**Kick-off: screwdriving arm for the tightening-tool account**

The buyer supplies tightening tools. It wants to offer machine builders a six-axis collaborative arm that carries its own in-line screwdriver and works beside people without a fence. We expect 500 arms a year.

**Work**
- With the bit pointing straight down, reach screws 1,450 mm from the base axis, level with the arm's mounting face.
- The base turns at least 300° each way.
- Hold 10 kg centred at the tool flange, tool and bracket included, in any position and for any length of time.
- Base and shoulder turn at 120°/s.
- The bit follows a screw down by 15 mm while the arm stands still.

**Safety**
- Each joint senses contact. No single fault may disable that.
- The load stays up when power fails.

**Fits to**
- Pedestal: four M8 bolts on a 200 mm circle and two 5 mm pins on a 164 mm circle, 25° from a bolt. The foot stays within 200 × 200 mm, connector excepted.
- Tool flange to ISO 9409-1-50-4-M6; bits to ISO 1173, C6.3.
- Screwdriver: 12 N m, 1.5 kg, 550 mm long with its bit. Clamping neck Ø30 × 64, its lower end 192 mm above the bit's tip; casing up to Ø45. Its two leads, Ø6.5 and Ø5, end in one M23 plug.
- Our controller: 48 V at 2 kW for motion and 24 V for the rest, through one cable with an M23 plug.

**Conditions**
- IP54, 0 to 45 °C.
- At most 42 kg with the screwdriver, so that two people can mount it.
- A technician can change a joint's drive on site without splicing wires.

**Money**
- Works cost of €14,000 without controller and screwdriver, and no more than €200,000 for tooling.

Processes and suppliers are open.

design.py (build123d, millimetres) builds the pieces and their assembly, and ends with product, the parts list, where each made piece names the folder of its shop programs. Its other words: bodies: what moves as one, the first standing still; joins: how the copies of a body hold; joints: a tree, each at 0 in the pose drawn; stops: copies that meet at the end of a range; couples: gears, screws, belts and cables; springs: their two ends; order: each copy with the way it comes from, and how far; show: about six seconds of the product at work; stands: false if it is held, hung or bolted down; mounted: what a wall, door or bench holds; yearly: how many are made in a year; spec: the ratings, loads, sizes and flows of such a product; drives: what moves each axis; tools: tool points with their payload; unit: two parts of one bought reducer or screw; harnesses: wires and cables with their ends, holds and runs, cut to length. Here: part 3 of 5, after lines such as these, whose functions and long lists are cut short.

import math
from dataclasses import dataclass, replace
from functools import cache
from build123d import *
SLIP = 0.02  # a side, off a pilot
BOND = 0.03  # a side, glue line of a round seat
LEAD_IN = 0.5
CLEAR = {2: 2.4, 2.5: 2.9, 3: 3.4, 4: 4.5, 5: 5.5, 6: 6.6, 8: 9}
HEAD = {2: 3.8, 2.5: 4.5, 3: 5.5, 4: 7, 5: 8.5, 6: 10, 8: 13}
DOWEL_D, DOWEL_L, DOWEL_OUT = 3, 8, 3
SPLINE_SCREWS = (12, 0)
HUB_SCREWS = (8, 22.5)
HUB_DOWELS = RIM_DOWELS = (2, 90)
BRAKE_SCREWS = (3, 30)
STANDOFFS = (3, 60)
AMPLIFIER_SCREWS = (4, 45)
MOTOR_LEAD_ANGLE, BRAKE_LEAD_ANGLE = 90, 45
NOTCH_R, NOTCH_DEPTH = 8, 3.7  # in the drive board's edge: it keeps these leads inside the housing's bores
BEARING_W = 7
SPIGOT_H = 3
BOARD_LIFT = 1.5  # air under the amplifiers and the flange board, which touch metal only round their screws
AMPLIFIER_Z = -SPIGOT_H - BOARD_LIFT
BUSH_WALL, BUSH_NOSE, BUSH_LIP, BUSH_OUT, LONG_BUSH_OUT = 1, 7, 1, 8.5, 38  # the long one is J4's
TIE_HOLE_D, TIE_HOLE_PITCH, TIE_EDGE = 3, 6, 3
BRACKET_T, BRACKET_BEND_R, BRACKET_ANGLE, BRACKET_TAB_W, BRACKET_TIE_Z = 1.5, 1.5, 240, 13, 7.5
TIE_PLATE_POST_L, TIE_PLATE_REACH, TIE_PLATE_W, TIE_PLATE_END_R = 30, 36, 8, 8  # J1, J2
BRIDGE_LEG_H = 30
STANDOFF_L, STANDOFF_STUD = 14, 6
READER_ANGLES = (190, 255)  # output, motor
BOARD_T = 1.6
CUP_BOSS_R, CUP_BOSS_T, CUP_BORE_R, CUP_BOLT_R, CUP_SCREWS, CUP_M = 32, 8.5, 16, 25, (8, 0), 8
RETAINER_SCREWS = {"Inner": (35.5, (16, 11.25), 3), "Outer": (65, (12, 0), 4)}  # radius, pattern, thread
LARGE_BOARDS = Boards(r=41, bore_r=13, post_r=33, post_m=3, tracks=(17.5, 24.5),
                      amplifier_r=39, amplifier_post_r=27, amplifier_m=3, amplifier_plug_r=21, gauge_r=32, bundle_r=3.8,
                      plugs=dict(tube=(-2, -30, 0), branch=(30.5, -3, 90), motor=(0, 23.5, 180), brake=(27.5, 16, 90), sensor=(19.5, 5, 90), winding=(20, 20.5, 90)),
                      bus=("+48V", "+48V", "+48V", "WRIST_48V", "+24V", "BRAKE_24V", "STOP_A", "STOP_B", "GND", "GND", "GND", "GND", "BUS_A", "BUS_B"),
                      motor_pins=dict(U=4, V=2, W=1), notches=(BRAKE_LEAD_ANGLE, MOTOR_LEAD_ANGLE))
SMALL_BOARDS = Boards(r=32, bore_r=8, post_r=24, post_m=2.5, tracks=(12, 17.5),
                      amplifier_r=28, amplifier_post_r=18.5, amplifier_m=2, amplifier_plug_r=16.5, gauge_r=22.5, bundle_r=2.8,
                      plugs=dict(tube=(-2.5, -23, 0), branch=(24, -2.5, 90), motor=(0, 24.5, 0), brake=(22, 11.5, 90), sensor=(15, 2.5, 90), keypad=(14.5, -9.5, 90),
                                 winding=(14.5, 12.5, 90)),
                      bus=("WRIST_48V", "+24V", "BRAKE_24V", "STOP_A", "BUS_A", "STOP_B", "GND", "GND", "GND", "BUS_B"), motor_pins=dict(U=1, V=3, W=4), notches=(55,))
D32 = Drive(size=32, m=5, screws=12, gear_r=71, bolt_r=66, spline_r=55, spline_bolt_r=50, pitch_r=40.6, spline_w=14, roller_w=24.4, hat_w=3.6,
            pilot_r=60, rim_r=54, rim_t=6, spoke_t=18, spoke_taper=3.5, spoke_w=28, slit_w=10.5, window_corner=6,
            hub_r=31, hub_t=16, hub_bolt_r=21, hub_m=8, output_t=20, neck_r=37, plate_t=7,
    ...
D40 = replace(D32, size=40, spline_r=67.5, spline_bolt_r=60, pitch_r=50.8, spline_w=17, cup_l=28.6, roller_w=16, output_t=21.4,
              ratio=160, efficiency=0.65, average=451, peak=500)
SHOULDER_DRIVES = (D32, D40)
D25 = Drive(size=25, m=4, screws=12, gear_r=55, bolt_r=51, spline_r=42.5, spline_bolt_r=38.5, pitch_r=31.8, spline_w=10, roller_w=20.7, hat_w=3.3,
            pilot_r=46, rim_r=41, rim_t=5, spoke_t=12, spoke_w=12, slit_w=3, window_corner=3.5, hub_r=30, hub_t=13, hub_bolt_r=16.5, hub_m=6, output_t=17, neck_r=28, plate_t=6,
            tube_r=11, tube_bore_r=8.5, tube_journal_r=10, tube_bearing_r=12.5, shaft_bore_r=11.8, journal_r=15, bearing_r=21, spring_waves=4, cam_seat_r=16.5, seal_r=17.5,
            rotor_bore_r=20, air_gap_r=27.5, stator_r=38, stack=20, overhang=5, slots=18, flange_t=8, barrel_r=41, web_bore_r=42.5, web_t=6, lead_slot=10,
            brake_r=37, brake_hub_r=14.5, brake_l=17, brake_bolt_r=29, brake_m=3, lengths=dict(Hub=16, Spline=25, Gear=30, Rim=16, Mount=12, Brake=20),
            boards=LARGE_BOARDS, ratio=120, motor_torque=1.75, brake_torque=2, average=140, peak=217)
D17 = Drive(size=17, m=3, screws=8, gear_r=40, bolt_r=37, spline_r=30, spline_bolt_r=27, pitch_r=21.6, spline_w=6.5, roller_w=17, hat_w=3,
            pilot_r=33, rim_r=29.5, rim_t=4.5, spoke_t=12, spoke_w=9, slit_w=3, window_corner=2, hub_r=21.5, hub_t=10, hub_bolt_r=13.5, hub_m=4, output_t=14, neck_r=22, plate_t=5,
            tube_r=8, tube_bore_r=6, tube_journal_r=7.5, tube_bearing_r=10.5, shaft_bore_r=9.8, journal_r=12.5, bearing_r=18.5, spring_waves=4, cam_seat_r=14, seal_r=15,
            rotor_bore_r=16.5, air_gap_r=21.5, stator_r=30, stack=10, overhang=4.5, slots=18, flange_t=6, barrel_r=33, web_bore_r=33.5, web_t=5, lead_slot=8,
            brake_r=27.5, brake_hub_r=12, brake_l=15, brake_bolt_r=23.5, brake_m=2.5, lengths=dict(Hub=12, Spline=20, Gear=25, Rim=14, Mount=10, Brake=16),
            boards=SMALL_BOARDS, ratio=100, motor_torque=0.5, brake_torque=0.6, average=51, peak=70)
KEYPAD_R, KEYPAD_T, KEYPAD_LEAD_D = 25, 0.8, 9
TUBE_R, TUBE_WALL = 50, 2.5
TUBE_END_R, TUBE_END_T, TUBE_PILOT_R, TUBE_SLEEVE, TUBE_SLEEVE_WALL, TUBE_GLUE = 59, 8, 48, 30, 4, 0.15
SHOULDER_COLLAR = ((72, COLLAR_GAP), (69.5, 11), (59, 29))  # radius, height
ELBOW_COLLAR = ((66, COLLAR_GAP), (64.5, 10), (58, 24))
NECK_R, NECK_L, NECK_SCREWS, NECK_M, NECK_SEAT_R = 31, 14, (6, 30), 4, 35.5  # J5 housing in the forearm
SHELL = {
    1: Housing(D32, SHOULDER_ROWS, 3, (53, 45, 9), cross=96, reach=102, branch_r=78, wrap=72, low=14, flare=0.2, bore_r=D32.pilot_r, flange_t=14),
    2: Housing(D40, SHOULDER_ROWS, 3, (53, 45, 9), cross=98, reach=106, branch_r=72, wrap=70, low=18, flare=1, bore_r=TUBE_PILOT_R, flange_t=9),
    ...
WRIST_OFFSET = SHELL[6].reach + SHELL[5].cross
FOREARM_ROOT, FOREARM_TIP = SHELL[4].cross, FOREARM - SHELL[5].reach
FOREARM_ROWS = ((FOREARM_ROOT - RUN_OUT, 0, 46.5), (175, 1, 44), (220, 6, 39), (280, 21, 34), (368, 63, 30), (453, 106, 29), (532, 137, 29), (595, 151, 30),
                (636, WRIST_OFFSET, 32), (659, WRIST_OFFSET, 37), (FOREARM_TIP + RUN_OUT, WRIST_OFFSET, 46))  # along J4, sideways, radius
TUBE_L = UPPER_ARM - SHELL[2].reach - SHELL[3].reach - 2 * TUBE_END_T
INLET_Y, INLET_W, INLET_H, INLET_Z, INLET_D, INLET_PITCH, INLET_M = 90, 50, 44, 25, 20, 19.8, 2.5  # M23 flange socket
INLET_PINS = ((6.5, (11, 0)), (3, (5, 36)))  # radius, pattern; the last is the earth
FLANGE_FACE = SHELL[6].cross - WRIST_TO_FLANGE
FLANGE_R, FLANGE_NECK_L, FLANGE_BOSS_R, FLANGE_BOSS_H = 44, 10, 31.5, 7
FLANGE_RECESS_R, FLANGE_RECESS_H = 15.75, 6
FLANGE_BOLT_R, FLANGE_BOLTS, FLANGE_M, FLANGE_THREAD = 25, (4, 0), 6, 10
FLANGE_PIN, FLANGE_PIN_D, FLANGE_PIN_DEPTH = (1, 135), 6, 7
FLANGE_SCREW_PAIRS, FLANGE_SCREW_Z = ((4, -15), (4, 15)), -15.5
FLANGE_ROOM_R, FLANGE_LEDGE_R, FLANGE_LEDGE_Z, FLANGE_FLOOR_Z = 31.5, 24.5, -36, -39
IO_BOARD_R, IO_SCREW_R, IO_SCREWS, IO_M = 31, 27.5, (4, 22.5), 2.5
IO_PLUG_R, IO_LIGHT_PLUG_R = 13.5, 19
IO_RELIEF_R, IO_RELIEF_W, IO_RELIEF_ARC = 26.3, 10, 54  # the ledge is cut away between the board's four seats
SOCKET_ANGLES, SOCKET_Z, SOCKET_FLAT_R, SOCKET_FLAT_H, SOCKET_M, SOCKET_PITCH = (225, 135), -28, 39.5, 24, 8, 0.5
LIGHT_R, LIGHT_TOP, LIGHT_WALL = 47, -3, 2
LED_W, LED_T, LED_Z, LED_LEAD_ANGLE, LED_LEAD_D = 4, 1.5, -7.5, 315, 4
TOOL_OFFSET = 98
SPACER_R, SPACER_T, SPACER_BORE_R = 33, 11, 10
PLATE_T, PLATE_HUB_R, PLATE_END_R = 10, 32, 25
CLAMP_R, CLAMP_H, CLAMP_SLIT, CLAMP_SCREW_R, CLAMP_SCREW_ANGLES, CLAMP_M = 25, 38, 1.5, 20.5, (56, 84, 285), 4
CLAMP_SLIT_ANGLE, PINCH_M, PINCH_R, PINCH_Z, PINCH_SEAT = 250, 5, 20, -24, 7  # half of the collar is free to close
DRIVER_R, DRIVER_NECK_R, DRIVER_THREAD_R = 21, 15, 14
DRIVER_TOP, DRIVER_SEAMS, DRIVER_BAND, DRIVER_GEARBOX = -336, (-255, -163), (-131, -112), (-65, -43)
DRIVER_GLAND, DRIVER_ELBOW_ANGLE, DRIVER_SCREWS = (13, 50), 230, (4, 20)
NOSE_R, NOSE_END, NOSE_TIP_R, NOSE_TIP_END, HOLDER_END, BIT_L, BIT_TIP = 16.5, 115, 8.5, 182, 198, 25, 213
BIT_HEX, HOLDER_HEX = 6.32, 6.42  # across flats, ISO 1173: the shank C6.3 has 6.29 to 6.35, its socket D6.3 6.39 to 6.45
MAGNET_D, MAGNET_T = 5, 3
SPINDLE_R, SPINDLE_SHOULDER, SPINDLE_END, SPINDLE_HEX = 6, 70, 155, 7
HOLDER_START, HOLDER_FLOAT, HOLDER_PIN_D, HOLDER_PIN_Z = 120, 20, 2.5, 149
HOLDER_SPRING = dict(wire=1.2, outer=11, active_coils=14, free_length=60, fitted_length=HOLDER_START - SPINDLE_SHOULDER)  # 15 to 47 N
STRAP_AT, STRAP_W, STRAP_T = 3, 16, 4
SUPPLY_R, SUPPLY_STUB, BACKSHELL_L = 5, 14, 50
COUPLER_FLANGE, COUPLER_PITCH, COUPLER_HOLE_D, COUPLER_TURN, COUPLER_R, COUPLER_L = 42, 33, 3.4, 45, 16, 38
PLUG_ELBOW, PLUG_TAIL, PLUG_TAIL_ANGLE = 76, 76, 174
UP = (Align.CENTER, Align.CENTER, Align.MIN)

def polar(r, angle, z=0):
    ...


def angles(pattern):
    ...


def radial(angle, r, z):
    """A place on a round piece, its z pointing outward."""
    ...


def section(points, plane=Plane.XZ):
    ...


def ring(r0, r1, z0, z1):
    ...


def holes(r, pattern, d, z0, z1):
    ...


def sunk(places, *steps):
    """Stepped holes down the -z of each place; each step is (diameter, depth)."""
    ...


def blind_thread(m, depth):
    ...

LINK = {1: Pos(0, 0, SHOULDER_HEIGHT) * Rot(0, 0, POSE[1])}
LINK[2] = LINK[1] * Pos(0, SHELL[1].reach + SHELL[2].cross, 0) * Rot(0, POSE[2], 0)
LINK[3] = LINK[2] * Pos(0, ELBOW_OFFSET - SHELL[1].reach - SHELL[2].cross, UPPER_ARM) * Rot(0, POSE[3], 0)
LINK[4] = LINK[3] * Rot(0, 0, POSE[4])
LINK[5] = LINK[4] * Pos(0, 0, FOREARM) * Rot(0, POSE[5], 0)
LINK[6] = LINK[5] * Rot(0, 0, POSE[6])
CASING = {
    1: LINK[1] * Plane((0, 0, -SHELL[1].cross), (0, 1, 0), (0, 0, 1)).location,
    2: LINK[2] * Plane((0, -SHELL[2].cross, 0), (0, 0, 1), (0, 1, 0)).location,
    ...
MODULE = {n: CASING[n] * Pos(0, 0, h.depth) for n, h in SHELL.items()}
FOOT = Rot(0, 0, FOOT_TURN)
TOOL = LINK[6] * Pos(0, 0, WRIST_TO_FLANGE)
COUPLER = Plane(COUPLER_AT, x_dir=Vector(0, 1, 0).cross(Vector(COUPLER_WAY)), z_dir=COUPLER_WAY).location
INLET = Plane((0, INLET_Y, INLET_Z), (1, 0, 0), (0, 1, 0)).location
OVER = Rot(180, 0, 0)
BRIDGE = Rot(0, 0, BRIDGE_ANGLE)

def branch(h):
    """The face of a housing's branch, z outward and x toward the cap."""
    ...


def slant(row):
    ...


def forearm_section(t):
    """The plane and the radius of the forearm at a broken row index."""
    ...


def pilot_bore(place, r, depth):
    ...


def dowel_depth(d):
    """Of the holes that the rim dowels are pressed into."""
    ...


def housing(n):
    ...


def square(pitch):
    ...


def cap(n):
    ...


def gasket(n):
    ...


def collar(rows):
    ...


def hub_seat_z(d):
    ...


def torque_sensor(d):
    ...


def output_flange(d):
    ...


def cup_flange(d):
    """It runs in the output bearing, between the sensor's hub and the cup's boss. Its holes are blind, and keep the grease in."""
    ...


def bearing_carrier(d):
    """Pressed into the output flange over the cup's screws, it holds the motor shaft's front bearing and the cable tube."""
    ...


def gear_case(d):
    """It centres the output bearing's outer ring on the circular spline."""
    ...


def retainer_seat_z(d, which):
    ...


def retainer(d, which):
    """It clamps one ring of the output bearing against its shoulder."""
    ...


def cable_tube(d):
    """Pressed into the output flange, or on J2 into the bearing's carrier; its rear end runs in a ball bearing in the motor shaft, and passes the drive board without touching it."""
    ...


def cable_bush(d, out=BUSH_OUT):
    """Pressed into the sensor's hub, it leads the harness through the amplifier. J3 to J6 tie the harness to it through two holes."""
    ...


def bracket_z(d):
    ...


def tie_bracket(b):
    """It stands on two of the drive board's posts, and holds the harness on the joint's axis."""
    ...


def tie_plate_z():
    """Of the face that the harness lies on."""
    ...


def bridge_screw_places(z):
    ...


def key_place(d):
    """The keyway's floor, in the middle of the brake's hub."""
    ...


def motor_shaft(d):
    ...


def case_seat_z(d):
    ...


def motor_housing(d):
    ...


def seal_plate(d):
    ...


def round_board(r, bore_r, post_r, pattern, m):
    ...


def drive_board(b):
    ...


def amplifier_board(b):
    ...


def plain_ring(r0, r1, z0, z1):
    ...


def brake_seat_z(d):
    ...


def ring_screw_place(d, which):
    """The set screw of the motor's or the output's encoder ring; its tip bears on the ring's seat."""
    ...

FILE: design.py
# ================================================================ tool flange, light ring, sockets
def tool_flange_profile():
    """Outside from the recess to the neck, then the room inside."""
    shoulder = FLANGE_FACE + FLANGE_BOSS_H
    return [(0, FLANGE_FACE + FLANGE_RECESS_H), (FLANGE_RECESS_R, FLANGE_FACE + FLANGE_RECESS_H), (FLANGE_RECESS_R, FLANGE_FACE, 1), (FLANGE_BOSS_R, FLANGE_FACE, 1),
            (FLANGE_BOSS_R, shoulder), (FLANGE_R, shoulder, 1), (FLANGE_R, -FLANGE_NECK_L), (D17.gear_r, -FLANGE_NECK_L), (D17.gear_r, 0, 0.3),
            (D17.pilot_r, 0, LEAD_IN), (D17.pilot_r, -SPIGOT_H - 1), (FLANGE_ROOM_R, -SPIGOT_H - 1), (FLANGE_ROOM_R, FLANGE_LEDGE_Z), (FLANGE_LEDGE_R, FLANGE_LEDGE_Z),
            (FLANGE_LEDGE_R, FLANGE_FLOOR_Z), (0, FLANGE_FLOOR_Z)]


def socket_places():
    return [radial(a, SOCKET_FLAT_R, SOCKET_Z) for a in SOCKET_ANGLES]

def relief_starts():
    return [a + (360 / IO_SCREWS[0] - IO_RELIEF_ARC) / 2 for a in angles(IO_SCREWS)]


def make_tool_flange():
    with BuildPart() as part:
        revolve(section(tool_flange_profile()), Axis.Z)
        sunk([Pos(polar(FLANGE_BOLT_R, a, FLANGE_FACE)) * OVER for a in angles(FLANGE_BOLTS)], *blind_thread(FLANGE_M, FLANGE_THREAD + 1))
        holes(FLANGE_BOLT_R, FLANGE_PIN, FLANGE_PIN_D, FLANGE_FACE, FLANGE_FACE + FLANGE_PIN_DEPTH)
        for pattern in FLANGE_SCREW_PAIRS:
            holes(D17.bolt_r, pattern, CLEAR[D17.m], FLANGE_FACE, 0)
            holes(D17.bolt_r, pattern, HEAD[D17.m] + 1, FLANGE_FACE, FLANGE_SCREW_Z)
        holes(D17.bolt_r, RIM_DOWELS, D17.m, -dowel_depth(D17), 0)
        with BuildSketch(Plane.XY.offset(FLANGE_LEDGE_Z)):
            for start in relief_starts():
                SlotArc(Edge.make_circle(IO_RELIEF_R, start_angle=start, end_angle=start + IO_RELIEF_ARC), IO_RELIEF_W)
        extrude(amount=-BOARD_LIFT, mode=Mode.SUBTRACT)
        with Locations(*socket_places()):
            Box(SOCKET_FLAT_H, FLANGE_R, 10, align=UP, mode=Mode.SUBTRACT)
        sunk(socket_places(), (SOCKET_M, 0), (SOCKET_M, 10))
        sunk([radial(LED_LEAD_ANGLE, D17.gear_r, LED_Z)], (LED_LEAD_D, 0), (LED_LEAD_D, 10))
        sunk([Pos(polar(IO_SCREW_R, a, FLANGE_LEDGE_Z)) for a in angles(IO_SCREWS)], *blind_thread(IO_M, 5.5))
    return part.part


def light_ring_profile():
    return [(FLANGE_R - 1, -FLANGE_NECK_L), (LIGHT_R, -FLANGE_NECK_L), (LIGHT_R - 0.2, LIGHT_TOP, 0.8), (D17.gear_r + 0.1, LIGHT_TOP),
            (D17.gear_r + 0.15, LIGHT_TOP - LIGHT_WALL), (FLANGE_R - 1.2, LIGHT_TOP - LIGHT_WALL)]


def make_light_ring():
    with BuildPart() as part:
        revolve(section(light_ring_profile()), Axis.Z)
    return part.part


def make_led_strip():
    return plain_ring(D17.gear_r, D17.gear_r + LED_T, LED_Z - LED_W / 2, LED_Z + LED_W / 2)


def make_flange_board():
    return round_board(IO_BOARD_R, 0, IO_SCREW_R, IO_SCREWS, IO_M)


def make_tool_socket():
    """M8, eight pins, IEC 61076-2-104."""
    with BuildPart() as part:
        with BuildSketch():
            RegularPolygon(5.5, 6, major_radius=False)
        extrude(amount=3)
        revolve(ring(0, SOCKET_M / 2, -8, 0), Axis.Z)
        revolve(ring(0, 4.8, 3, 10), Axis.Z)
        revolve(ring(2.8, 4, 4, 10), Axis.Z, mode=Mode.SUBTRACT)
        holes(1.9, (7, 0), 0.7, 6, 10)
        holes(0, (1, 0), 0.7, 6, 10)
    return part.part


def inlet_pins(z):
    return [polar(r, a, z) for r, pattern in INLET_PINS for a in angles(pattern)]


def make_base_socket():
    with BuildPart() as part:
        with BuildSketch():
            RectangleRounded(26, 26, 3)
        extrude(amount=3)
        revolve(ring(0, INLET_D / 2 - 0.2, -14, 0), Axis.Z)
        revolve(section([(9.5, 3), (11, 3), (11, 9), (11.5, 9), (11.5, 20, 0.5), (9.5, 20)]), Axis.Z)
        with Locations(*inlet_pins(3)):
            Cylinder(0.5, 11, align=UP)
        sunk(square(INLET_PITCH), (CLEAR[INLET_M], -3), (CLEAR[INLET_M], 0))
    return part.part


def make_keypad():
    with BuildPart() as part:
        Cylinder(KEYPAD_R, KEYPAD_T, align=UP)
        with Locations((0, 0, KEYPAD_T), *[polar(16.5, a, KEYPAD_T) for a in angles((4, 45))]):
            Cone(6.5, 5.5, 0.6, align=UP)
    return part.part


# ================================================================ screwdriver and its mount
def tool_spacer_profile():
    pilot = FLANGE_RECESS_R - SLIP
    return [(SPACER_BORE_R, -4, LEAD_IN), (pilot, -4, LEAD_IN), (pilot, 0), (SPACER_R, 0, LEAD_IN), (SPACER_R, SPACER_T, LEAD_IN), (pilot, SPACER_T),
            (pilot, SPACER_T + 4, LEAD_IN), (SPACER_BORE_R, SPACER_T + 4, LEAD_IN)]


TOOL_PIN = (1, 90 - FLANGE_PIN[1])


def make_tool_spacer():
    with BuildPart() as part:
        revolve(section(tool_spacer_profile()), Axis.Z)
        holes(FLANGE_BOLT_R, FLANGE_BOLTS, CLEAR[FLANGE_M], 0, SPACER_T)
        holes(FLANGE_BOLT_R, TOOL_PIN, FLANGE_PIN_D + 0.1, 0, SPACER_T)
    return part.part


def tool_plate_outline():
    lean = math.degrees(math.asin((PLATE_HUB_R - PLATE_END_R) / TOOL_OFFSET))
    hub, end = Vector(polar(PLATE_HUB_R, 90 + lean)), Vector(polar(PLATE_END_R, 90 + lean)) - Vector(TOOL_OFFSET, 0)
    with BuildSketch() as sketch:
        with BuildLine():
            ThreePointArc((hub.X, -hub.Y), (PLATE_HUB_R, 0), hub)
            Line(hub, end)
            ThreePointArc(end, (-TOOL_OFFSET - PLATE_END_R, 0), (end.X, -end.Y))
            Line((end.X, -end.Y), (hub.X, -hub.Y))
        make_face()
    return sketch.sketch


def make_tool_plate():
    with BuildPart() as part:
        extrude(tool_plate_outline(), amount=PLATE_T)
        pilot_bore(OVER, FLANGE_RECESS_R, PLATE_T)
        pilot_bore(Pos(-TOOL_OFFSET, 0, 0) * OVER, DRIVER_NECK_R + 0.1, PLATE_T)
        holes(FLANGE_BOLT_R, FLANGE_BOLTS, CLEAR[FLANGE_M], 0, PLATE_T)
        holes(FLANGE_BOLT_R, FLANGE_BOLTS, HEAD[FLANGE_M] + 1, PLATE_T - FLANGE_M + 1, PLATE_T)
        holes(FLANGE_BOLT_R, TOOL_PIN, FLANGE_PIN_D + 0.1, 0, PLATE_T)
        with Locations((-TOOL_OFFSET, 0, 0)):
            for angle in CLAMP_SCREW_ANGLES:
                holes(CLAMP_SCREW_R, (1, angle), CLEAR[CLAMP_M], 0, PLATE_T)
    return part.part


def pinch_place():
    return Rot(0, 0, CLAMP_SLIT_ANGLE) * Plane((PINCH_R, PINCH_SEAT, PINCH_Z), (1, 0, 0), (0, 1, 0)).location


def tool_clamp_profile():
    return [(DRIVER_NECK_R + SLIP, -CLAMP_H, 1), (CLAMP_R, -CLAMP_H, 1.5), (CLAMP_R, 0, LEAD_IN), (DRIVER_NECK_R + SLIP, 0, LEAD_IN)]


def make_tool_clamp():
    """A slit collar that grips the screwdriver's neck."""
    with BuildPart() as part:
        revolve(section(tool_clamp_profile()), Axis.Z)
        with Locations(Rot(0, 0, CLAMP_SLIT_ANGLE) * Pos(CLAMP_R, 0, -CLAMP_H)):
            Box(CLAMP_R, CLAMP_SLIT, CLAMP_H, align=UP, mode=Mode.SUBTRACT)
        sunk([Pos(polar(CLAMP_SCREW_R, a)) for a in CLAMP_SCREW_ANGLES], *blind_thread(CLAMP_M, 11.5))
        sunk([pinch_place()], (HEAD[PINCH_M] + 0.5, -20), (HEAD[PINCH_M] + 0.5, 0), (CLEAR[PINCH_M], 0), (CLEAR[PINCH_M], PINCH_SEAT), (PINCH_M, PINCH_SEAT), (PINCH_M, 30))
    return part.part


NOSE_START = SPACER_T + PLATE_T + 0.5


def make_screwdriver():
    """Motor, planetary gears and torque transducer in one casing, with its two lead outlets."""
    r, (band0, band1), (gear0, gear1) = DRIVER_R, DRIVER_BAND, DRIVER_GEARBOX
    with BuildPart() as part:
        revolve(section([(0, DRIVER_TOP), (r, DRIVER_TOP, 2), (r, band0), (r + 1.5, band0, 1), (r + 1.5, band1, 1), (r, band1), (r, gear0), (r + 1, gear0, 0.5),
                         (r + 1, gear1, 4), (DRIVER_NECK_R, gear1), (DRIVER_NECK_R, NOSE_START), (DRIVER_THREAD_R, NOSE_START), (DRIVER_THREAD_R, NOSE_START + 12),
                         (6.03, NOSE_START + 12), (6.03, 0), (0, 0)]), Axis.Z)
        for z in DRIVER_SEAMS:
            revolve(ring(r - 0.6, r + 1, z, z + 1), Axis.Z, mode=Mode.SUBTRACT)
        holes(r + 3, (12, 0), 8, band1 + 2, gear0 - 2)
        with Locations(polar(*DRIVER_GLAND, DRIVER_TOP - 22)):
            Cone(4.5, 6.5, 22, align=UP)
        with BuildSketch(Plane.XY.offset(DRIVER_TOP + 2)):  # the gland's nut
            with Locations(polar(*DRIVER_GLAND)):
                RegularPolygon(6.8, 6, major_radius=False)
        extrude(amount=-7)
        screws = [radial(a, r, DRIVER_SEAMS[0] - 8) for a in angles(DRIVER_SCREWS)]  # sunk heads, in the end cover
        sunk(screws, (6, -1), (6, 1.6), (5, 1.6), (5, 0.5), (2, 0.5), (2, 2))
        with Locations(radial(DRIVER_ELBOW_ANGLE, r - 2, gear0 + 8)):
            Cylinder(4.5, 10, align=UP)
        with Locations(polar(r + 8, DRIVER_ELBOW_ANGLE, gear0 - 14)):
            Cone(4, 5, 28, align=UP)
    return part.part


def make_screwdriver_nose():
    with BuildPart() as part:
        revolve(section([(DRIVER_THREAD_R, NOSE_START), (NOSE_R, NOSE_START), (NOSE_R, NOSE_END, 1.5), (NOSE_TIP_R, NOSE_END), (NOSE_TIP_R, NOSE_TIP_END, 1),
                         (6.03, NOSE_TIP_END), (6.03, NOSE_END - 6), (12, NOSE_END - 6), (12, NOSE_START + 14), (DRIVER_THREAD_R, NOSE_START + 14)]), Axis.Z)
    return part.part


def make_screwdriver_spindle():
    """The bit holder slides on its hexagon, as far as the slot lets the holder's pin go."""
    with BuildPart() as part:
        revolve(ring(0, SPINDLE_R, 0.1, SPINDLE_SHOULDER), Axis.Z)
        with BuildSketch(Plane.XY.offset(SPINDLE_SHOULDER)):
            RegularPolygon(SPINDLE_HEX / 2 - BOND, 6, major_radius=False)
        extrude(amount=SPINDLE_END - SPINDLE_SHOULDER)
        chamfer(part.edges().group_by(Axis.Z)[-1], LEAD_IN)
        with BuildSketch(Plane.XZ):
            with Locations((0, HOLDER_PIN_Z - HOLDER_FLOAT / 2)):
                SlotCenterToCenter(HOLDER_FLOAT - 0.2, HOLDER_PIN_D + 0.2, rotation=90)
        extrude(amount=SPINDLE_R, both=True, mode=Mode.SUBTRACT)
    return part.part


def make_holder_spring():
    r = HOLDER_SPRING["outer"] / 2
    return plain_ring(r - HOLDER_SPRING["wire"], r, 0, HOLDER_SPRING["fitted_length"])


def holder_pin_place():
    return radial(90, -5, HOLDER_PIN_Z)


def make_bit_holder():
    """A sprung, magnetic holder for bits to ISO 1173 C6.3: it follows the screw down while the arm stands still."""
    with BuildPart() as part:
        revolve(section([(0, HOLDER_START), (SPINDLE_R, HOLDER_START, 0.3), (SPINDLE_R, HOLDER_END - 7), (4.6, HOLDER_END - 5), (4.6, HOLDER_END), (0, HOLDER_END)]), Axis.Z)
        with BuildSketch(Plane.XY.offset(HOLDER_START)):
            RegularPolygon(SPINDLE_HEX / 2, 6, major_radius=False)
        extrude(amount=SPINDLE_END + HOLDER_FLOAT + 1 - HOLDER_START, mode=Mode.SUBTRACT)
        sunk([radial(90, SPINDLE_R, HOLDER_PIN_Z)], (HOLDER_PIN_D, 0), (HOLDER_PIN_D, 2 * SPINDLE_R))
        with BuildSketch(Plane.XY.offset(BIT_TIP - BIT_L)):
            RegularPolygon(HOLDER_HEX / 2, 6, major_radius=False)
        extrude(amount=BIT_L, mode=Mode.SUBTRACT)
        holes(0, (1, 0), MAGNET_D + 2 * BOND, BIT_TIP - BIT_L - MAGNET_T, BIT_TIP)
    return part.part


def make_bit():
    with BuildPart() as part:
        with BuildSketch():
            RegularPolygon(BIT_HEX / 2, 6, major_radius=False)
        extrude(amount=BIT_L - 9)
        revolve(section([(0, BIT_L - 9), (3, BIT_L - 9), (3, BIT_L - 4.5), (0.8, BIT_L), (0, BIT_L)]), Axis.Z)
        with Locations(*[p * Pos(0, 0, BIT_L - 6) for p in square(4)]):
            Box(3, 3, 6, align=UP, mode=Mode.SUBTRACT)
    return part.part


# ================================================================ the screwdriver's coupler on the forearm
def strap_eye():
    """Where the supply lead passes under the strap, z along the forearm."""
    plane, r = forearm_section(STRAP_AT)
    return plane.location * Pos(0, -r - SUPPLY_R - 1.5, 0)


def make_strap():
    plane, r = forearm_section(STRAP_AT)
    with BuildPart() as part:
        with Locations(plane):
            Cone(r + STRAP_T + 0.5, r + STRAP_T - 0.5, STRAP_W)
        with Locations(strap_eye()):
            Cylinder(SUPPLY_R + STRAP_T / 2, STRAP_W)
            Cylinder(SUPPLY_R - 0.2, STRAP_W, mode=Mode.SUBTRACT)
        with Locations(plane):
            Cone(r + 0.4, r - 0.6, STRAP_W, mode=Mode.SUBTRACT)
    return part.part


def make_supply_lead():  # ends behind the strap; it runs on to the screwdriver's controller
    start, eye = Plane(COUPLER).offset(-BACKSHELL_L), Plane(strap_eye())
    with BuildPart() as part:
        with BuildLine():
            Spline(start.origin, eye.offset(STRAP_W / 2).origin, tangents=(-start.z_dir, -eye.z_dir))
            Line(eye.offset(STRAP_W / 2).origin, eye.offset(-SUPPLY_STUB).origin)
        with BuildSketch(start):
            Circle(SUPPLY_R)
        sweep()
    return part.part


def make_coupler_socket():
    """A flange socket that hangs on its lead; its four holes stay empty."""
    with BuildPart() as part:
        with BuildSketch():
            RectangleRounded(COUPLER_FLANGE, COUPLER_FLANGE, 5, rotation=COUPLER_TURN)
        extrude(amount=3)
        revolve(section([(0, -BACKSHELL_L), (SUPPLY_R + 3, -BACKSHELL_L, 1), (COUPLER_R, -6), (COUPLER_R, COUPLER_L, 1), (11, COUPLER_L), (11, COUPLER_L - 12),
                         (0, COUPLER_L - 12)]), Axis.Z)
        holes(COUPLER_PITCH / math.sqrt(2), (4, 45 + COUPLER_TURN), COUPLER_HOLE_D, 0, 3)
    return part.part


def plug_tail(length):
    return radial(PLUG_TAIL_ANGLE, length, PLUG_ELBOW)


def make_coupler_plug():
    """An angled round plug: coupling nut, elbow and cable clamp."""
    with BuildPart() as part:
        revolve(section([(0, COUPLER_L - 10), (11, COUPLER_L - 10), (11, COUPLER_L), (15, COUPLER_L, 1), (15, COUPLER_L + 16, 1), (11.5, COUPLER_L + 16),
                         (11.5, PLUG_ELBOW - 5), (0, PLUG_ELBOW - 5)]), Axis.Z)
        holes(15.5, (12, 0), 3, COUPLER_L + 2, COUPLER_L + 14)
        with Locations(plug_tail(0)):
            Box(25, 25, 25)
        chamfer(part.edges(Select.LAST).filter_by(GeomType.LINE).filter_by(lambda e: e.length > 24), 0.9)
        with Locations(plug_tail(12.5)):
            Cylinder(11.5, 22, align=UP)
            Cone(11, 8, PLUG_TAIL - 12.5, align=UP)
        with Locations(plug_tail(PLUG_TAIL - 12)):
            Box(12, 27, 8, align=UP)
        with Locations(*[plug_tail(PLUG_TAIL - 8) * Pos(0, y, 0) * Rot(0, 90, 0) for y in (-10.5, 10.5)]):  # the clamp's screws
            Cylinder(2.5, 17)
        lid = Rot(0, 0, PLUG_TAIL_ANGLE) * Pos(0, 0, PLUG_ELBOW + 12.5)
        with Locations(lid):
            Box(22, 22, 1.5, align=UP)
        with Locations(*[lid * p for p in square(16)]):
            Cylinder(2.2, 3.2, align=UP)
    return part.part


# ================================================================ the pieces that come in several sizes
def make_j1_housing():
    return housing(1)


def make_j2_housing():
    return housing(2)


def make_j3_housing():
    return housing(3)


def make_j4_housing():
    return housing(4)


def make_j5_housing():
    return housing(5)


def make_j6_housing():
    return housing(6)


def make_shoulder_cap():
    return cap(1)


def make_j3_cap():
    return cap(3)


def make_j4_cap():
    return cap(4)


def make_j5_cap():
    return cap(5)


def make_j6_cap():
    return cap(6)


def make_shoulder_gasket():
    return gasket(1)


def make_j3_gasket():
    return gasket(3)


def make_j4_gasket():
    return gasket(4)


def make_j6_gasket():
    return gasket(6)


def make_shoulder_collar():
    return collar(SHOULDER_COLLAR)


def make_elbow_collar():
    return collar(ELBOW_COLLAR)


def make_torque_sensor_32():
    return torque_sensor(D32)


def make_torque_sensor_25():
    return torque_sensor(D25)


def make_torque_sensor_17():
    return torque_sensor(D17)


def make_gear_case():
    return gear_case(D40)


def make_inner_retainer():
    return retainer(D40, "Inner")


def make_outer_retainer():
    return retainer(D40, "Outer")


def make_bearing_carrier():
    return bearing_carrier(D40)


def make_output_flange_40():
    return cup_flange(D40)


def make_output_flange_32():
    return output_flange(D32)


def make_output_flange_25():
    return output_flange(D25)


def make_output_flange_17():
    return output_flange(D17)


def make_cable_tube_40():
    return cable_tube(D40)


def make_cable_tube_32():
    return cable_tube(D32)


def make_cable_tube_25():
    return cable_tube(D25)


def make_cable_tube_17():
    return cable_tube(D17)


def make_cable_bush_32():
    return cable_bush(D32)


def make_cable_bush_25():
    return cable_bush(D25)


def make_cable_bush_17():
    return cable_bush(D17)


def make_cable_bush_long():
    return cable_bush(D17, LONG_BUSH_OUT)


def make_tie_bracket_large():
    return tie_bracket(LARGE_BOARDS)


def make_tie_bracket_small():
    return tie_bracket(SMALL_BOARDS)


def make_motor_shaft_40():
    return motor_shaft(D40)


def make_motor_shaft_32():
    return motor_shaft(D32)


def make_motor_shaft_25():
    return motor_shaft(D25)


def make_motor_shaft_17():
    return motor_shaft(D17)


def make_motor_housing_40():
    return motor_housing(D40)


def make_motor_housing_32():
    return motor_housing(D32)


def make_motor_housing_25():
    return motor_housing(D25)


def make_motor_housing_17():
    return motor_housing(D17)


def make_seal_plate_40():
    return seal_plate(D40)


def make_seal_plate_32():
    return seal_plate(D32)


def make_seal_plate_25():
    return seal_plate(D25)


def make_seal_plate_17():
    return seal_plate(D17)


def make_drive_board_large():
    return drive_board(LARGE_BOARDS)


def make_drive_board_small():
    return drive_board(SMALL_BOARDS)


def make_amplifier_board_large():
    return amplifier_board(LARGE_BOARDS)


def make_amplifier_board_small():
    return amplifier_board(SMALL_BOARDS)


# ================================================================ where the copies stand
JOINTS = {D32: (1, 2), D25: (3,), D17: (4, 5, 6)}  # J2 has the pieces of size 32, but for those of CUP_SIZED and CUP_ONLY
TUBE_ENDS = [CASING[n] * branch(SHELL[n]) for n in (2, 3)]
KEYPAD = CASING[6] * slant(SHELL[6].rows[-1]).offset(SHELL[6].crown[2]).location
PLATE = TOOL * Pos(0, 0, SPACER_T)

GEAR = ("Circular spline", "Flexspline", "Wave generator", "Crossed roller inner ring", "Crossed roller outer ring")
CUP_SIZED = (*GEAR, "Output flange", "Cable tube", "Motor shaft", "Motor housing", "Seal plate")
CUP_ON_OUTPUT = ("Inner retainer", "Inner retainer screw", "Cup screw", "Bearing carrier")
CUP_ON_STATOR = ("Gear case", "Case screw", "Outer retainer", "Outer retainer screw")
CUP_ONLY = CUP_ON_OUTPUT + CUP_ON_STATOR
BEHIND_GEAR = ("Stator", "Stator winding", "Rotor", "Brake", "Brake hub", "Hub retaining ring", "Brake disc", "Motor encoder ring", "Output encoder ring")
ON_OUTPUT = ("Torque sensor", "Gauge foil", "Output flange", "Cable tube", "Crossed roller inner ring", "Front bearing outer ring", "Wave spring",
             "Tube bearing inner ring", "Output encoder ring", "Output ring screw", "Hub screw", "Hub dowel", "Spline screw", "Rim screw", "Rim dowel",
             "Amplifier board", "Amplifier screw", "Cable bush", "Tie plate", "Tie plate post", *CUP_ON_OUTPUT)
ON_ROTOR = ("Motor shaft", "Rotor", "Wave generator", "Front bearing inner ring", "Rear bearing inner ring", "Tube bearing outer ring", "Brake hub", "Brake key",
            "Hub retaining ring", "Brake disc", "Motor encoder ring", "Motor ring screw")
ON_STATOR = ("Motor housing", "Stator", "Stator winding", "Crossed roller outer ring", "Rear bearing outer ring", "Seal plate", "Shaft seal",
             "Brake", "Wiper ring", "Gear screw", "Mount screw", "Mount dowel", "Brake screw", "Standoff", "Drive board", "Board screw", "Encoder reader",
             "Heat bridge", "Bridge screw", "Thermal pad", "Tie bracket", "Bracket post", *CUP_ON_STATOR)
ONE_SIZE = ("Mount dowel", "Encoder reader", "Heat bridge", "Thermal pad", "Bridge screw", "Brake key", "Motor ring screw", "Output ring screw", "Tie plate", "Tie plate post",
            *CUP_ONLY)
TWO_SIZES = ("Standoff", "Drive board", "Board screw", "Amplifier board", "Amplifier screw", "Tie bracket", "Bracket post")


def circle(r, pattern, z, turn=Location()):
    return [Rot(0, 0, a) * Pos(r, 0, z) * turn for a in angles(pattern)]


def shared_size(n):
    return next(d for d, joints in JOINTS.items() if n in joints)


def splines(n):
    """Of joint n's gear: the one that is fast to the motor housing, and the one on the output."""
    return ("Circular spline", "Flexspline") if SHELL[n].drive.cup_l else ("Flexspline", "Circular spline")


def in_module(kind, n):
    d, b = SHELL[n].drive, SHELL[n].drive.boards
    if "bearing" in kind:
        return [Pos(0, 0, {"Front": d.z_spline - BEARING_W, "Rear": d.z_bearing, "Tube": d.z_tube_bearing}[kind.split()[0]])]
    if kind in (("Spline screw", "Gear screw") if d.cup_l else CUP_ONLY):
        return []
    shared = shared_size(n)
    set_back = Pos(0, 0, d.z_stack - shared.z_stack)
    bridge = [set_back * BRIDGE] if d in SHOULDER_DRIVES else []
    on_board, on_amplifier = circle(b.post_r, STANDOFFS, d.z_board + BOARD_T), circle(b.amplifier_post_r, AMPLIFIER_SCREWS, AMPLIFIER_Z - BOARD_T, OVER)
    plate_posts = [on_amplifier.pop(0), on_amplifier.pop()] if d in SHOULDER_DRIVES else []
    return {
        **{name: [set_back] for name in BEHIND_GEAR},
        "Wave spring": [Pos(0, 0, d.z_spline - shared.z_spline)],
        "Shaft seal": [Pos(0, 0, d.z_seal - shared.z_seal)],
        "Cup screw": circle(CUP_BOLT_R, CUP_SCREWS, d.z_output + CUP_BOSS_T),
        "Case screw": circle(d.spline_bolt_r, SPLINE_SCREWS, case_seat_z(d)),
        **{f"{which} retainer screw": circle(r, pattern, retainer_seat_z(d, which), OVER) for which, (r, pattern, _) in RETAINER_SCREWS.items()},
        "Hub screw": circle(d.hub_bolt_r, HUB_SCREWS, hub_seat_z(d), OVER),
        "Hub dowel": circle(d.hub_bolt_r, HUB_DOWELS, d.hub_t - d.dowel()[1] / 2),
        "Spline screw": circle(d.spline_bolt_r, SPLINE_SCREWS, d.z_spline - d.plate_t, OVER),
        "Gear screw": circle(d.bolt_r, d.gear_screws, d.z_roller, OVER),
        "Rim screw": circle(d.bolt_r, d.rim_screws, d.rim_t) if n != 6 else [],
        "Mount screw": circle(d.bolt_r, d.mount_screws, d.z_web + d.web_t),
        "Brake screw": circle(d.brake_bolt_r, BRAKE_SCREWS, brake_seat_z(d)),
        "Rim dowel": circle(d.bolt_r, RIM_DOWELS, d.m - d.dowel()[1]),
        "Mount dowel": circle(d.bolt_r, d.mount_dowel, d.z_web + DOWEL_OUT - DOWEL_L),
        "Standoff": circle(b.post_r, STANDOFFS, d.z_rings),
        "Drive board": [Pos(0, 0, d.z_board)],
        "Bracket post": on_board[1:],
        "Tie bracket": [Rot(0, 0, BRACKET_ANGLE) * Pos(0, 0, bracket_z(d))],
        "Board screw": [on_board[0], *[post * Pos(0, 0, STANDOFF_L + BRACKET_T) for post in on_board[1:]]],
        "Brake key": [key_place(d)],
        "Motor ring screw": [ring_screw_place(d, "Motor")],
        "Output ring screw": [ring_screw_place(d, "Output")],
        "Wiper ring": [Location()] if n != 4 else [],
        "Encoder reader": [Rot(0, 0, a) * Pos(r, 0, d.z_board) * OVER for r, a in zip(b.tracks, READER_ANGLES)],
        "Amplifier board": [Pos(0, 0, AMPLIFIER_Z) * OVER],
        "Cable bush": [Pos(0, 0, -SPIGOT_H) * OVER],
        "Tie plate post": plate_posts,
        "Tie plate": [Pos(0, 0, tie_plate_z()) * OVER] if plate_posts else [],
        "Heat bridge": bridge,
        "Thermal pad": bridge,
        "Bridge screw": [turn * p for turn in bridge for p in bridge_screw_places(shared.z_brake + BRIDGE_LEG_H)],
        "Amplifier screw": [*on_amplifier, *[post * Pos(0, 0, TIE_PLATE_POST_L + BRACKET_T) for post in plate_posts]],
    }.get(kind, [Location()])


def piece_name(kind, n):
    d = SHELL[n].drive if kind in CUP_SIZED else shared_size(n)
    if kind in ONE_SIZE:
        return kind
    if kind in TWO_SIZES:
        return f"{kind} {'large' if d.boards is LARGE_BOARDS else 'small'}"
    return "Cable bush long" if (kind, n) == ("Cable bush", 4) else f"{kind} {d.size}"


def fitted(kind, joints, piece):
    return [MODULE[n] * place * piece for n in joints for place in in_module(kind, n)]


def at(frame, places, piece):
    return [frame * place * piece for place in places]


def numbered(name, count, before=0):
    return [f"{name}-{before + k + 1}" for k in range(count)]


@cache
def copies_of(kind, n):
    before = sum(len(in_module(kind, k)) for k in range(1, n) if piece_name(kind, k) == piece_name(kind, n))
    return numbered(piece_name(kind, n), len(in_module(kind, n)), before)


def of(n, *kinds):
    """The names of joint n's copies of these kinds."""
    return [name for kind in kinds for name in copies_of(kind, n)]


def cap_screws_of(n):
    return numbered("Cap screw", len(SHELL[n].screws), sum(len(SHELL[k].screws) for k in range(1, n)))


def point(frame, *xyz):
    return [round(v, 3) for v in (frame * Pos(*xyz)).position]


def way(frame, *xyz):
    return [round(v, 6) for v in (frame * Pos(*xyz)).position - frame.position]


HOUSING = {n: f"J{n} housing-1" for n in SHELL}
CAP = {1: "Shoulder cap-1", 2: "Shoulder cap-2", 3: "J3 cap-1", 4: "J4 cap-1", 5: "J5 cap-1", 6: "J6 cap-1"}

GASKET = {1: ["Shoulder gasket-1"], 2: ["Shoulder gasket-2"], 3: ["J3 gasket-1"], 4: ["J4 gasket-1"], 5: ["J5 bead-1"], 6: ["J6 gasket-1"]}
LINKS = ("base", "shoulder", "upper arm", "elbow", "forearm", "wrist", "flange")


# ================================================================ wiring but for the screwdriver's leads
# The controller feeds four rails through the base socket, whose earth pin and shell earth the foot on an unpainted face:
#   +48V, from a 2 kW supply, slow fuse 15 A, on three AWG18: the bridges of J1 to J3. A lift of the payload with J2 and J3
#     at full speed draws 39 A as the stretched arm passes level, and lasts 1.5 s at the most. Above 90 degrees a second J2's drive weakens the field.
#   WRIST_48V, from the same supply, slow fuse 4 A: the bridges of J4 to J6.
#   +24V, fuse 4 A: on each drive board the controller with its gate drive behind 0.5 A and the monitor behind 0.25 A,
#     the light ring behind 0.25 A, each tool socket behind 1.5 A.
#   BRAKE_24V, fuse 3 A: the six brake coils, each behind 1 A; it drops to 14 V once they have lifted.
# Both channels of the stop circuit open +48V, WRIST_48V and BRAKE_24V, so the brakes close whatever the boards do.
# The braking resistor lies on the arm's side of these contacts and holds the motor rails under 51 V.
# Each joint limits its force in two channels, each with its own gauge bridge, amplifier, encoder, processor and 3.3 V supply. The controller (A) stops
# the PWM and the brake's current, and pulls STOP_A low; the monitor (B) cuts the gate supply and the brake's current, and pulls STOP_B low.
# Either line trips the stop circuit. The monitor also reads thermistors in the winding and at the bridge, and ends an overload on the brake.
# A twisted RS-485 pair and both stop lines run with the rails from board to board. In each cable tube they share one braid with the torque sensor's wires,
# tied at both ends, so no plug takes twist or pull.
# On each drive board: J1 and J2 bus, J3 motor (three half bridges), J4 brake (two low-side switches in series), J5 torque amplifier, J6 keypad, J7 thermistor;
# the two encoder read heads are soldered under it. The screwdriver has a controller of its own, whose lead ends in the coupler socket.
SENSOR_NETS = ("SENSOR_3V3_A", "TORQUE_A", "GND", "TORQUE_B", "SENSOR_3V3_B")
WINDING_NETS = ("WINDING", "GND")
FLANGE_BUS = ("+24V", "BUS_A", "GND", "BUS_B")
LIGHT_NETS = ("LIGHT_24V", "RED", "GREEN", "BLUE")
BRAKE_NETS = ("COIL", "BRAKE")
PLUG_REF = {"tube": "J1", "branch": "J2", "motor": "J3", "brake": "J4", "sensor": "J5", "keypad": "J6", "winding": "J7"}
COLOUR = {"+48V": "red", "WRIST_48V": "brown", "+24V": "orange", "BRAKE_24V": "violet", "LIGHT_24V": "orange", "COIL": "violet", "BRAKE": "grey",
          "GND": "black", "BUS_A": "white", "BUS_B": "blue", "STOP_A": "yellow", "STOP_B": "grey",
          "SENSOR_3V3_A": "red", "SENSOR_3V3_B": "pink", "TORQUE_A": "yellow", "TORQUE_B": "green", "WINDING": "white",
          "RED": "red", "GREEN": "green", "BLUE": "blue", "U": "yellow", "V": "green", "W": "blue"}
PHASE_AMPS = {D40: 18, D32: 14, D25: 11.5, D17: 3.6}
PHASE_WIRE = {D40: "AWG14", D32: "AWG16", D25: "AWG16", D17: "AWG22"}
RAIL_AMPS = {"+48V": 12, "WRIST_48V": 3, "+24V": 3.5, "BRAKE_24V": 1.3, "STOP_A": 0.01, "STOP_B": 0.01}  # without end
BUS_LEADS = {1: dict(bus=62, sensor=55, amplifier=45, twist=248, tail=150), 2: dict(bus=57, sensor=50, amplifier=45, twist=251, tail=140),
             3: dict(bus=62, sensor=55, amplifier=50, twist=178, tail=95), 4: dict(bus=55, sensor=50, amplifier=70, twist=183, tail=560),
             5: dict(bus=55, sensor=50, amplifier=40, twist=151, tail=120), 6: dict(bus=55, sensor=50, amplifier=40, twist=151, tail=75)}
MODULE_LEADS = {D40: dict(Motor=105, Brake=43, Thermistor=85), D32: dict(Motor=101, Brake=43, Thermistor=85),
                D25: dict(Motor=98, Brake=44, Thermistor=81), D17: dict(Motor=91, Brake=45, Thermistor=76)}
FREE_LENGTH = {"Inlet": 55, "Shoulder": 150, "Elbow": 130, "Neck": 140, "Tool socket 1": 30, "Tool socket 2": 30, "Light ring": 38, "Keypad": 120,
               "Tool plug": 35, "Tool motor": 435, "Tool transducer": 485, "Tool casing": 247}
FREE_LENGTH |= {f"{use} J{n}": length for n in SHELL for use, length in MODULE_LEADS[SHELL[n].drive].items()}
INLET_COUPLING = FOOT * Plane((-25, 25, INLET_Z - 8), x_dir=(1, 0, 0), z_dir=(0, 1, 0)).location
TOOL_LEAD_ARCH = ((-50, -240, 790), (-62, -270, 840), (-100, -312, 888), (-148, -363, 903), (-175, -398, 877))


def socket_nets(k):
    """Pins 1 to 8 of tool socket k."""
    first = 3 * k
    return (f"IN{first + 1}", f"OUT{first + 1}", f"OUT{first + 2}", f"OUT{first + 3}", f"TOOL{k + 1}_24V", f"IN{first + 3}", f"IN{first + 2}", "GND")


def plug(n, which):
    return {"board": of(n, "Drive board")[0], "ref": PLUG_REF[which], **({"keyed": "by the reach of their leads"} if which in ("tube", "branch", "keypad", "winding") else {})}


def lead(copy, frame, start, out, row, by="lead"):
    return {"on": copy, "by": by, "at": point(frame, start), "out": way(frame, Vector(out).normalized()), "row": way(frame, row)}


def harness(name, after, a, b, points, wires, **run):
    return {"name": name, "after": after, "ends": {"a": a, "b": b}, "runs": [{"via": ["a", FREE_LENGTH[name], *points, "b"], **run}],
            "wires": [[net, f"a.{i}", f"b.{k}", size, amps] for net, i, k, size, amps in wires]}


def to_the_branch(n):
    """From the drive board's plug over its edge, and down beside the motor into the branch."""
    h, d = SHELL[n], SHELL[n].drive
    x, y, _ = d.boards.plugs["branch"]
    side = {1: 60, 2: 60, 3: 51}.get(n, 40)
    over = [point(MODULE[n], p) for p in (((x + side) / 2, y, d.z_board + 21 + (side - x) / 2), (side, y, d.z_board + 12))]
    return over + [point(CASING[n], p) for p in ((side, 0, h.cross + (14 if n == 4 else 22)), (side + 14, 0, h.cross + 1))]


def bus_wires(a, b):
    """The rails and the data pair from the end "bus", with the nets a, to the end "next", with the nets b."""
    amps = RAIL_AMPS | {"GND": sum(RAIL_AMPS.get(net, 0) for net in set(b))}
    wires, pair, free = [], [], list(enumerate(a, 1))
    for pin, net in enumerate(b, 1):
        other = next(p for p in free if p[1] == net)
        free.remove(other)
        if "BUS" in net:
            pair.append([net, str(other[0]), str(pin), COLOUR[net], 0.05])
        else:
            size = "AWG26" if "STOP" in net else "AWG18" if "+48V" in b and net in ("+48V", "GND") else "AWG20" if "+48V" in a else "AWG22"
            wires.append([net, f"bus.{other[0]}", f"next.{pin}", f"{size} PTFE flex {COLOUR[net]}", round(amps[net] / b.count(net), 2)])
    return wires, [{"kind": "2x0.05 thin-wall FEP twisted pair for torsion", "d": 1, "from": "bus", "to": "next", "cores": pair}]


def bow(start, end, z, side=1):
    """Two points of a half turn from one upright wire to another, beyond z."""
    start, end = Vector(*start[:2]), Vector(*end[:2])
    return [start + (end - start) * share + Vector(0, 0, z + side * 0.43 * (end - start).length) for share in (0.25, 0.75)]


def inlet_coupling(side):
    """The plug pair in the foot is mated through the open underside, before the floor plate goes on."""
    return {"by": f"Micro-Fit 2x{len(LARGE_BOARDS.bus) // 2}", "at": point(INLET_COUPLING, 0, 0, 0), "out": way(INLET_COUPLING, 0, 0, side), "row": way(INLET_COUPLING, 1, 0, 0)}


def inlet_harness():
    """The socket's leads are crimped on the bench; their contacts go into the housing once they have passed the foot's bore."""
    pins = {str(k): point(FOOT * INLET, p) for k, (p, _) in enumerate(zip(inlet_pins(-14), LARGE_BOARDS.bus), 1)}
    wires, pair = bus_wires(LARGE_BOARDS.bus, LARGE_BOARDS.bus)
    return {"name": "Inlet", "after": "Socket screw-1",
            "ends": {"bus": lead("Base socket-1", FOOT * INLET, (0, 0, -14), (0, 0, -1), (1, 0, 0)) | {"pins": pins}, "next": inlet_coupling(1) | {"mates": "Bus J1.next", "fitted_in_place": True}},
            "runs": [["bus", FREE_LENGTH["Inlet"], "next"]], "wires": wires, "cables": pair}


def bus_tail(n):
    """Where joint n's harness goes on from its cable tube: the far end, that end's nets, the holds on the way, and the way."""
    if n == 1:
        end = inlet_coupling(-1) | {"mates": "Inlet.next", "after": of(1, "Rim screw")[-1]}
        return end, LARGE_BOARDS.bus, {}, [point(FOOT, polar(r, angle, INLET_Z - 4)) for r, angle in ((56, -58), (54, -90), (42, -125))]
    if n == 6:  # a loop in the flange lets it be plugged in before the flange is screwed on
        loop_points = [point(MODULE[6], polar(*p)) for p in ((9, 110, -20), (17, 65, -22), (19, 20, -19), (12, -5, -14), (5, 0, -14))]
        return {"board": "Flange board-1", "ref": "J1"}, FLANGE_BUS, {}, loop_points
    to, after = {2: (1, of(2, "Rim screw")[-1]), 3: (4, "@forearm"), 4: (5, "@wrist"), 5: (6, "@J6 module")}[n]
    end, nets, points = plug(to, "branch") | {"after": after}, SHELL[to].drive.boards.bus, to_the_branch(to)[::-1]
    if n == 2:
        return end, nets, {}, points[2:]
    if n == 4:
        neck = {"by": "tape", "on": "Forearm-1", "at": point(LINK[4], 0, WRIST_OFFSET + NECK_R - 6, FOREARM_TIP - 2 * NECK_L), "along": way(LINK[4], 0, 0, 1), "after": "@forearm"}
        return end, nets, {"neck": neck}, [*[point(LINK[4], 0, y, z) for z, y, _ in FOREARM_ROWS[1:-4]], "neck", FREE_LENGTH["Neck"], *points]
    return end, nets, {}, points


def joint_harness(n):
    """It is threaded and tied while the module is on the bench."""
    d, frame = SHELL[n].drive, MODULE[n]
    b, length, (end, nets, holds, tail) = d.boards, BUS_LEADS[n], bus_tail(n)
    rear = {"tie": of(n, "Tie bracket")[0], "at": point(frame, 0, 0, bracket_z(d) + BRACKET_TIE_Z), "along": way(frame, 0, 0, -1)}
    if d in SHOULDER_DRIVES:
        z, reach = tie_plate_z() + b.bundle_r, TIE_PLATE_REACH
        front = {"tie": of(n, "Tie plate")[0], "at": point(frame, reach, 0, z), "along": way(frame, 1, 0, 0)}
        through, back = [(0, 0, d.z_roller), (0, 0, AMPLIFIER_Z), (8, 0, z + 7)], [(reach + 9, 0, z + 6), (reach, 0, z + 11), (b.amplifier_plug_r + 4, 0, z + 11)]
    else:
        tie = (b.bundle_r + BUSH_WALL - d.bush_r, 0, TIE_EDGE - SPIGOT_H - (LONG_BUSH_OUT if n == 4 else BUSH_OUT))
        front = {"tie": of(n, "Cable bush")[0], "at": point(frame, tie), "along": way(frame, 0, 0, -1)}
        through, back = [], bow(tie, (b.amplifier_plug_r, 0), tie[2] - 5, -1)
    wires, pair = bus_wires(b.bus, nets)
    wires += [[net, f"sensor.{k}", f"amplifier.{k}", f"AWG30 PTFE flex {COLOUR[net]}", 0.03] for k, net in enumerate(SENSOR_NETS, 1)]

    def run(name, start, points, stop):
        return [start, length[name], *[point(frame, p) for p in points], stop]

    return {"name": f"Bus J{n}", "after": of(n, "Board screw")[0],
            "ends": {"bus": plug(n, "tube") | {"fitted_in_place": True}, "sensor": plug(n, "sensor"), "amplifier": {"board": of(n, "Amplifier board")[0], "ref": "J1"}, "next": end},
            "holds": {"rear": rear, "front": front} | holds,
            "runs": [*[run(name, name, bow(b.plugs[which], (0, 0), d.z_board + 26), "rear") for name, which in (("bus", "tube"), ("sensor", "sensor"))],
                     {"via": run("twist", "rear", through, "front"), "cover": "braid"}, run("amplifier", "front", back, "amplifier"),
                     {"via": ["front", length["tail"], *tail, "next"], **({"cover": "braid"} if n < 6 else {})}],
            "wires": wires, "cables": pair}


def upper_arm_harness():
    """It is taped into each tube end while that end is still open."""
    wall = TUBE_R - TUBE_WALL - TUBE_SLEEVE_WALL - 3.8
    low, high = ({"by": "tape", "on": f"Tube end-{k}", "at": point(end, wall, 0, TUBE_END_T), "along": way(end, 0, 0, 1)} for k, end in enumerate(TUBE_ENDS, 1))
    wires, pair = bus_wires(LARGE_BOARDS.bus, LARGE_BOARDS.bus)
    return {"name": "Bus upper arm", "after": "Tube bolt-1", "ends": {"bus": plug(2, "branch"), "next": plug(3, "branch") | {"after": "@elbow"}},
            "holds": {"low": low, "high": high | {"after": "@elbow end"}},
            "runs": [{"via": ["bus", FREE_LENGTH["Shoulder"], *to_the_branch(2)[:2], "low", TUBE_L + 5, "high", FREE_LENGTH["Elbow"], *to_the_branch(3)[1::-1], "next"], "cover": "braid"}],
            "wires": wires, "cables": pair}


def module_harnesses(n):
    """These leads lie close to the brake and in the board's notches, so the wired module passes the housing's bores."""
    d, frame = SHELL[n].drive, MODULE[n]
    b, top, after = d.boards, d.z_board + BOARD_T, of(n, "Board screw")[0]
    large = b is LARGE_BOARDS
    clear, plug_top = 2.5 if large else 2, top + {D40: 31, D17: 18}.get(d, 29)
    motor_notch, brake_notch = (polar(b.r - NOTCH_DEPTH + clear, angle)[:2] for angle in (b.notches[::-1] if large else (b.notches[0] + 3, b.notches[0] - 4)))
    phases = [polar(d.brake_r + clear, MOTOR_LEAD_ANGLE, d.z_brake), polar(d.brake_r + clear, MOTOR_LEAD_ANGLE if large else 72, d.z_rings - 1), (*motor_notch, d.z_board - 1),
              (*motor_notch, top + 3), (*motor_notch, plug_top), *bow(motor_notch, b.plugs["motor"], plug_top)]
    coil = [(*brake_notch, d.z_board), (*brake_notch, top + 7), *bow(brake_notch, b.plugs["brake"], top + 8)]
    winding = lead(of(n, "Stator winding")[0], frame, polar(d.stator_r - 4, MOTOR_LEAD_ANGLE, d.z_stack_end + d.overhang), (0, 0.5 if d is D25 else 0.25, 1), (1, 0, 0))
    beside = MOTOR_LEAD_ANGLE - 5
    sensor = lead(of(n, "Stator winding")[0], frame, polar(d.stator_r - 3, beside, d.z_stack_end + d.overhang), (0, 0.5, 1), (0, 1, 0))
    sensor_notch = polar(b.r - NOTCH_DEPTH + clear, b.notches[0] + (4 if large else -8))[:2]
    thermistor = [polar(d.brake_r + clear, beside, d.z_brake), polar(d.brake_r + clear, 64, d.z_rings - 1), (*sensor_notch, d.z_board - 1),
                  (*sensor_notch, top + 7), *bow(sensor_notch, b.plugs["winding"], top + 8)]
    brake = lead(of(n, "Brake")[0], frame, polar(d.brake_r - 2, BRAKE_LEAD_ANGLE, d.z_rings), (0, 0, 1), polar(1, BRAKE_LEAD_ANGLE + 90))
    return [
        harness(f"Motor J{n}", after, winding, plug(n, "motor") | {"fitted_in_place": True}, [point(frame, p) for p in phases],
                [(net, k, pin, f"{PHASE_WIRE[d]} PTFE {COLOUR[net]}", PHASE_AMPS[d]) for k, (net, pin) in enumerate(b.motor_pins.items(), 1)], dressed=True),
        harness(f"Brake J{n}", after, brake, plug(n, "brake"), [point(frame, p) for p in coil],
                [(net, k, k, f"AWG26 PTFE {COLOUR[net]}", 0.5) for k, net in enumerate(BRAKE_NETS, 1)], dressed=True),
        harness(f"Thermistor J{n}", after, sensor, plug(n, "winding"), [point(frame, p) for p in thermistor],
                [(net, k, k, f"AWG30 PTFE {COLOUR[net]}", 0.01) for k, net in enumerate(WINDING_NETS, 1)], dressed=True),
        joint_harness(n),
    ]


def wrist_harnesses():
    frame, board = MODULE[6], "Flange board-1"
    colours = ("white", "brown", "green", "yellow", "grey", "pink", "blue", "red")
    sockets = [harness(f"Tool socket {k + 1}", f"Tool socket-{k + 1}", lead(f"Tool socket-{k + 1}", frame * place, (0, 0, -8), (0, 0, -1), (0, 1, 0)),
                       {"board": board, "ref": f"J{k + 2}", "fitted_in_place": True, "keyed": "by the reach of their leads"},
                       [point(frame, polar(r, angle, z)) for r, z in ((25, SOCKET_Z + 4), (IO_PLUG_R + 5, SOCKET_Z + 10))],
                       [(net, pin, pin, f"AWG26 PTFE {colour}", 1.5 if pin in (5, 8) else 0.1) for pin, (net, colour) in enumerate(zip(socket_nets(k), colours), 1)])
               for k, (place, angle) in enumerate(zip(socket_places(), SOCKET_ANGLES))]
    strip = lead("LED strip-1", frame * radial(LED_LEAD_ANGLE, D17.gear_r, LED_Z), (0, 0, 0), (0, 0, -1), (0, 1, 0))
    return [
        *sockets,
        harness("Light ring", "LED strip-1", strip, {"board": board, "ref": "J4", "fitted_in_place": True, "keyed": "by a label"}, [point(frame, polar(26, LED_LEAD_ANGLE, LED_Z - 2))],
                [(net, k, k, f"AWG30 PTFE {COLOUR[net]}", 0.05) for k, net in enumerate(LIGHT_NETS, 1)]),
        harness("Keypad", "@flange", lead("Keypad-1", KEYPAD, (0, 0, 0), (0, 0, -1), (1, 0, 0)), plug(6, "keypad"),
                [point(KEYPAD, p) for p in ((8, -8, -13), (16, 2, -17), (4, 15, -18), (-12, 12, -26))],
                [("KEYS", 1, 1, "AWG30 PTFE white", 0.01), ("GND", 2, 2, "AWG30 PTFE black", 0.01)]),
    ]
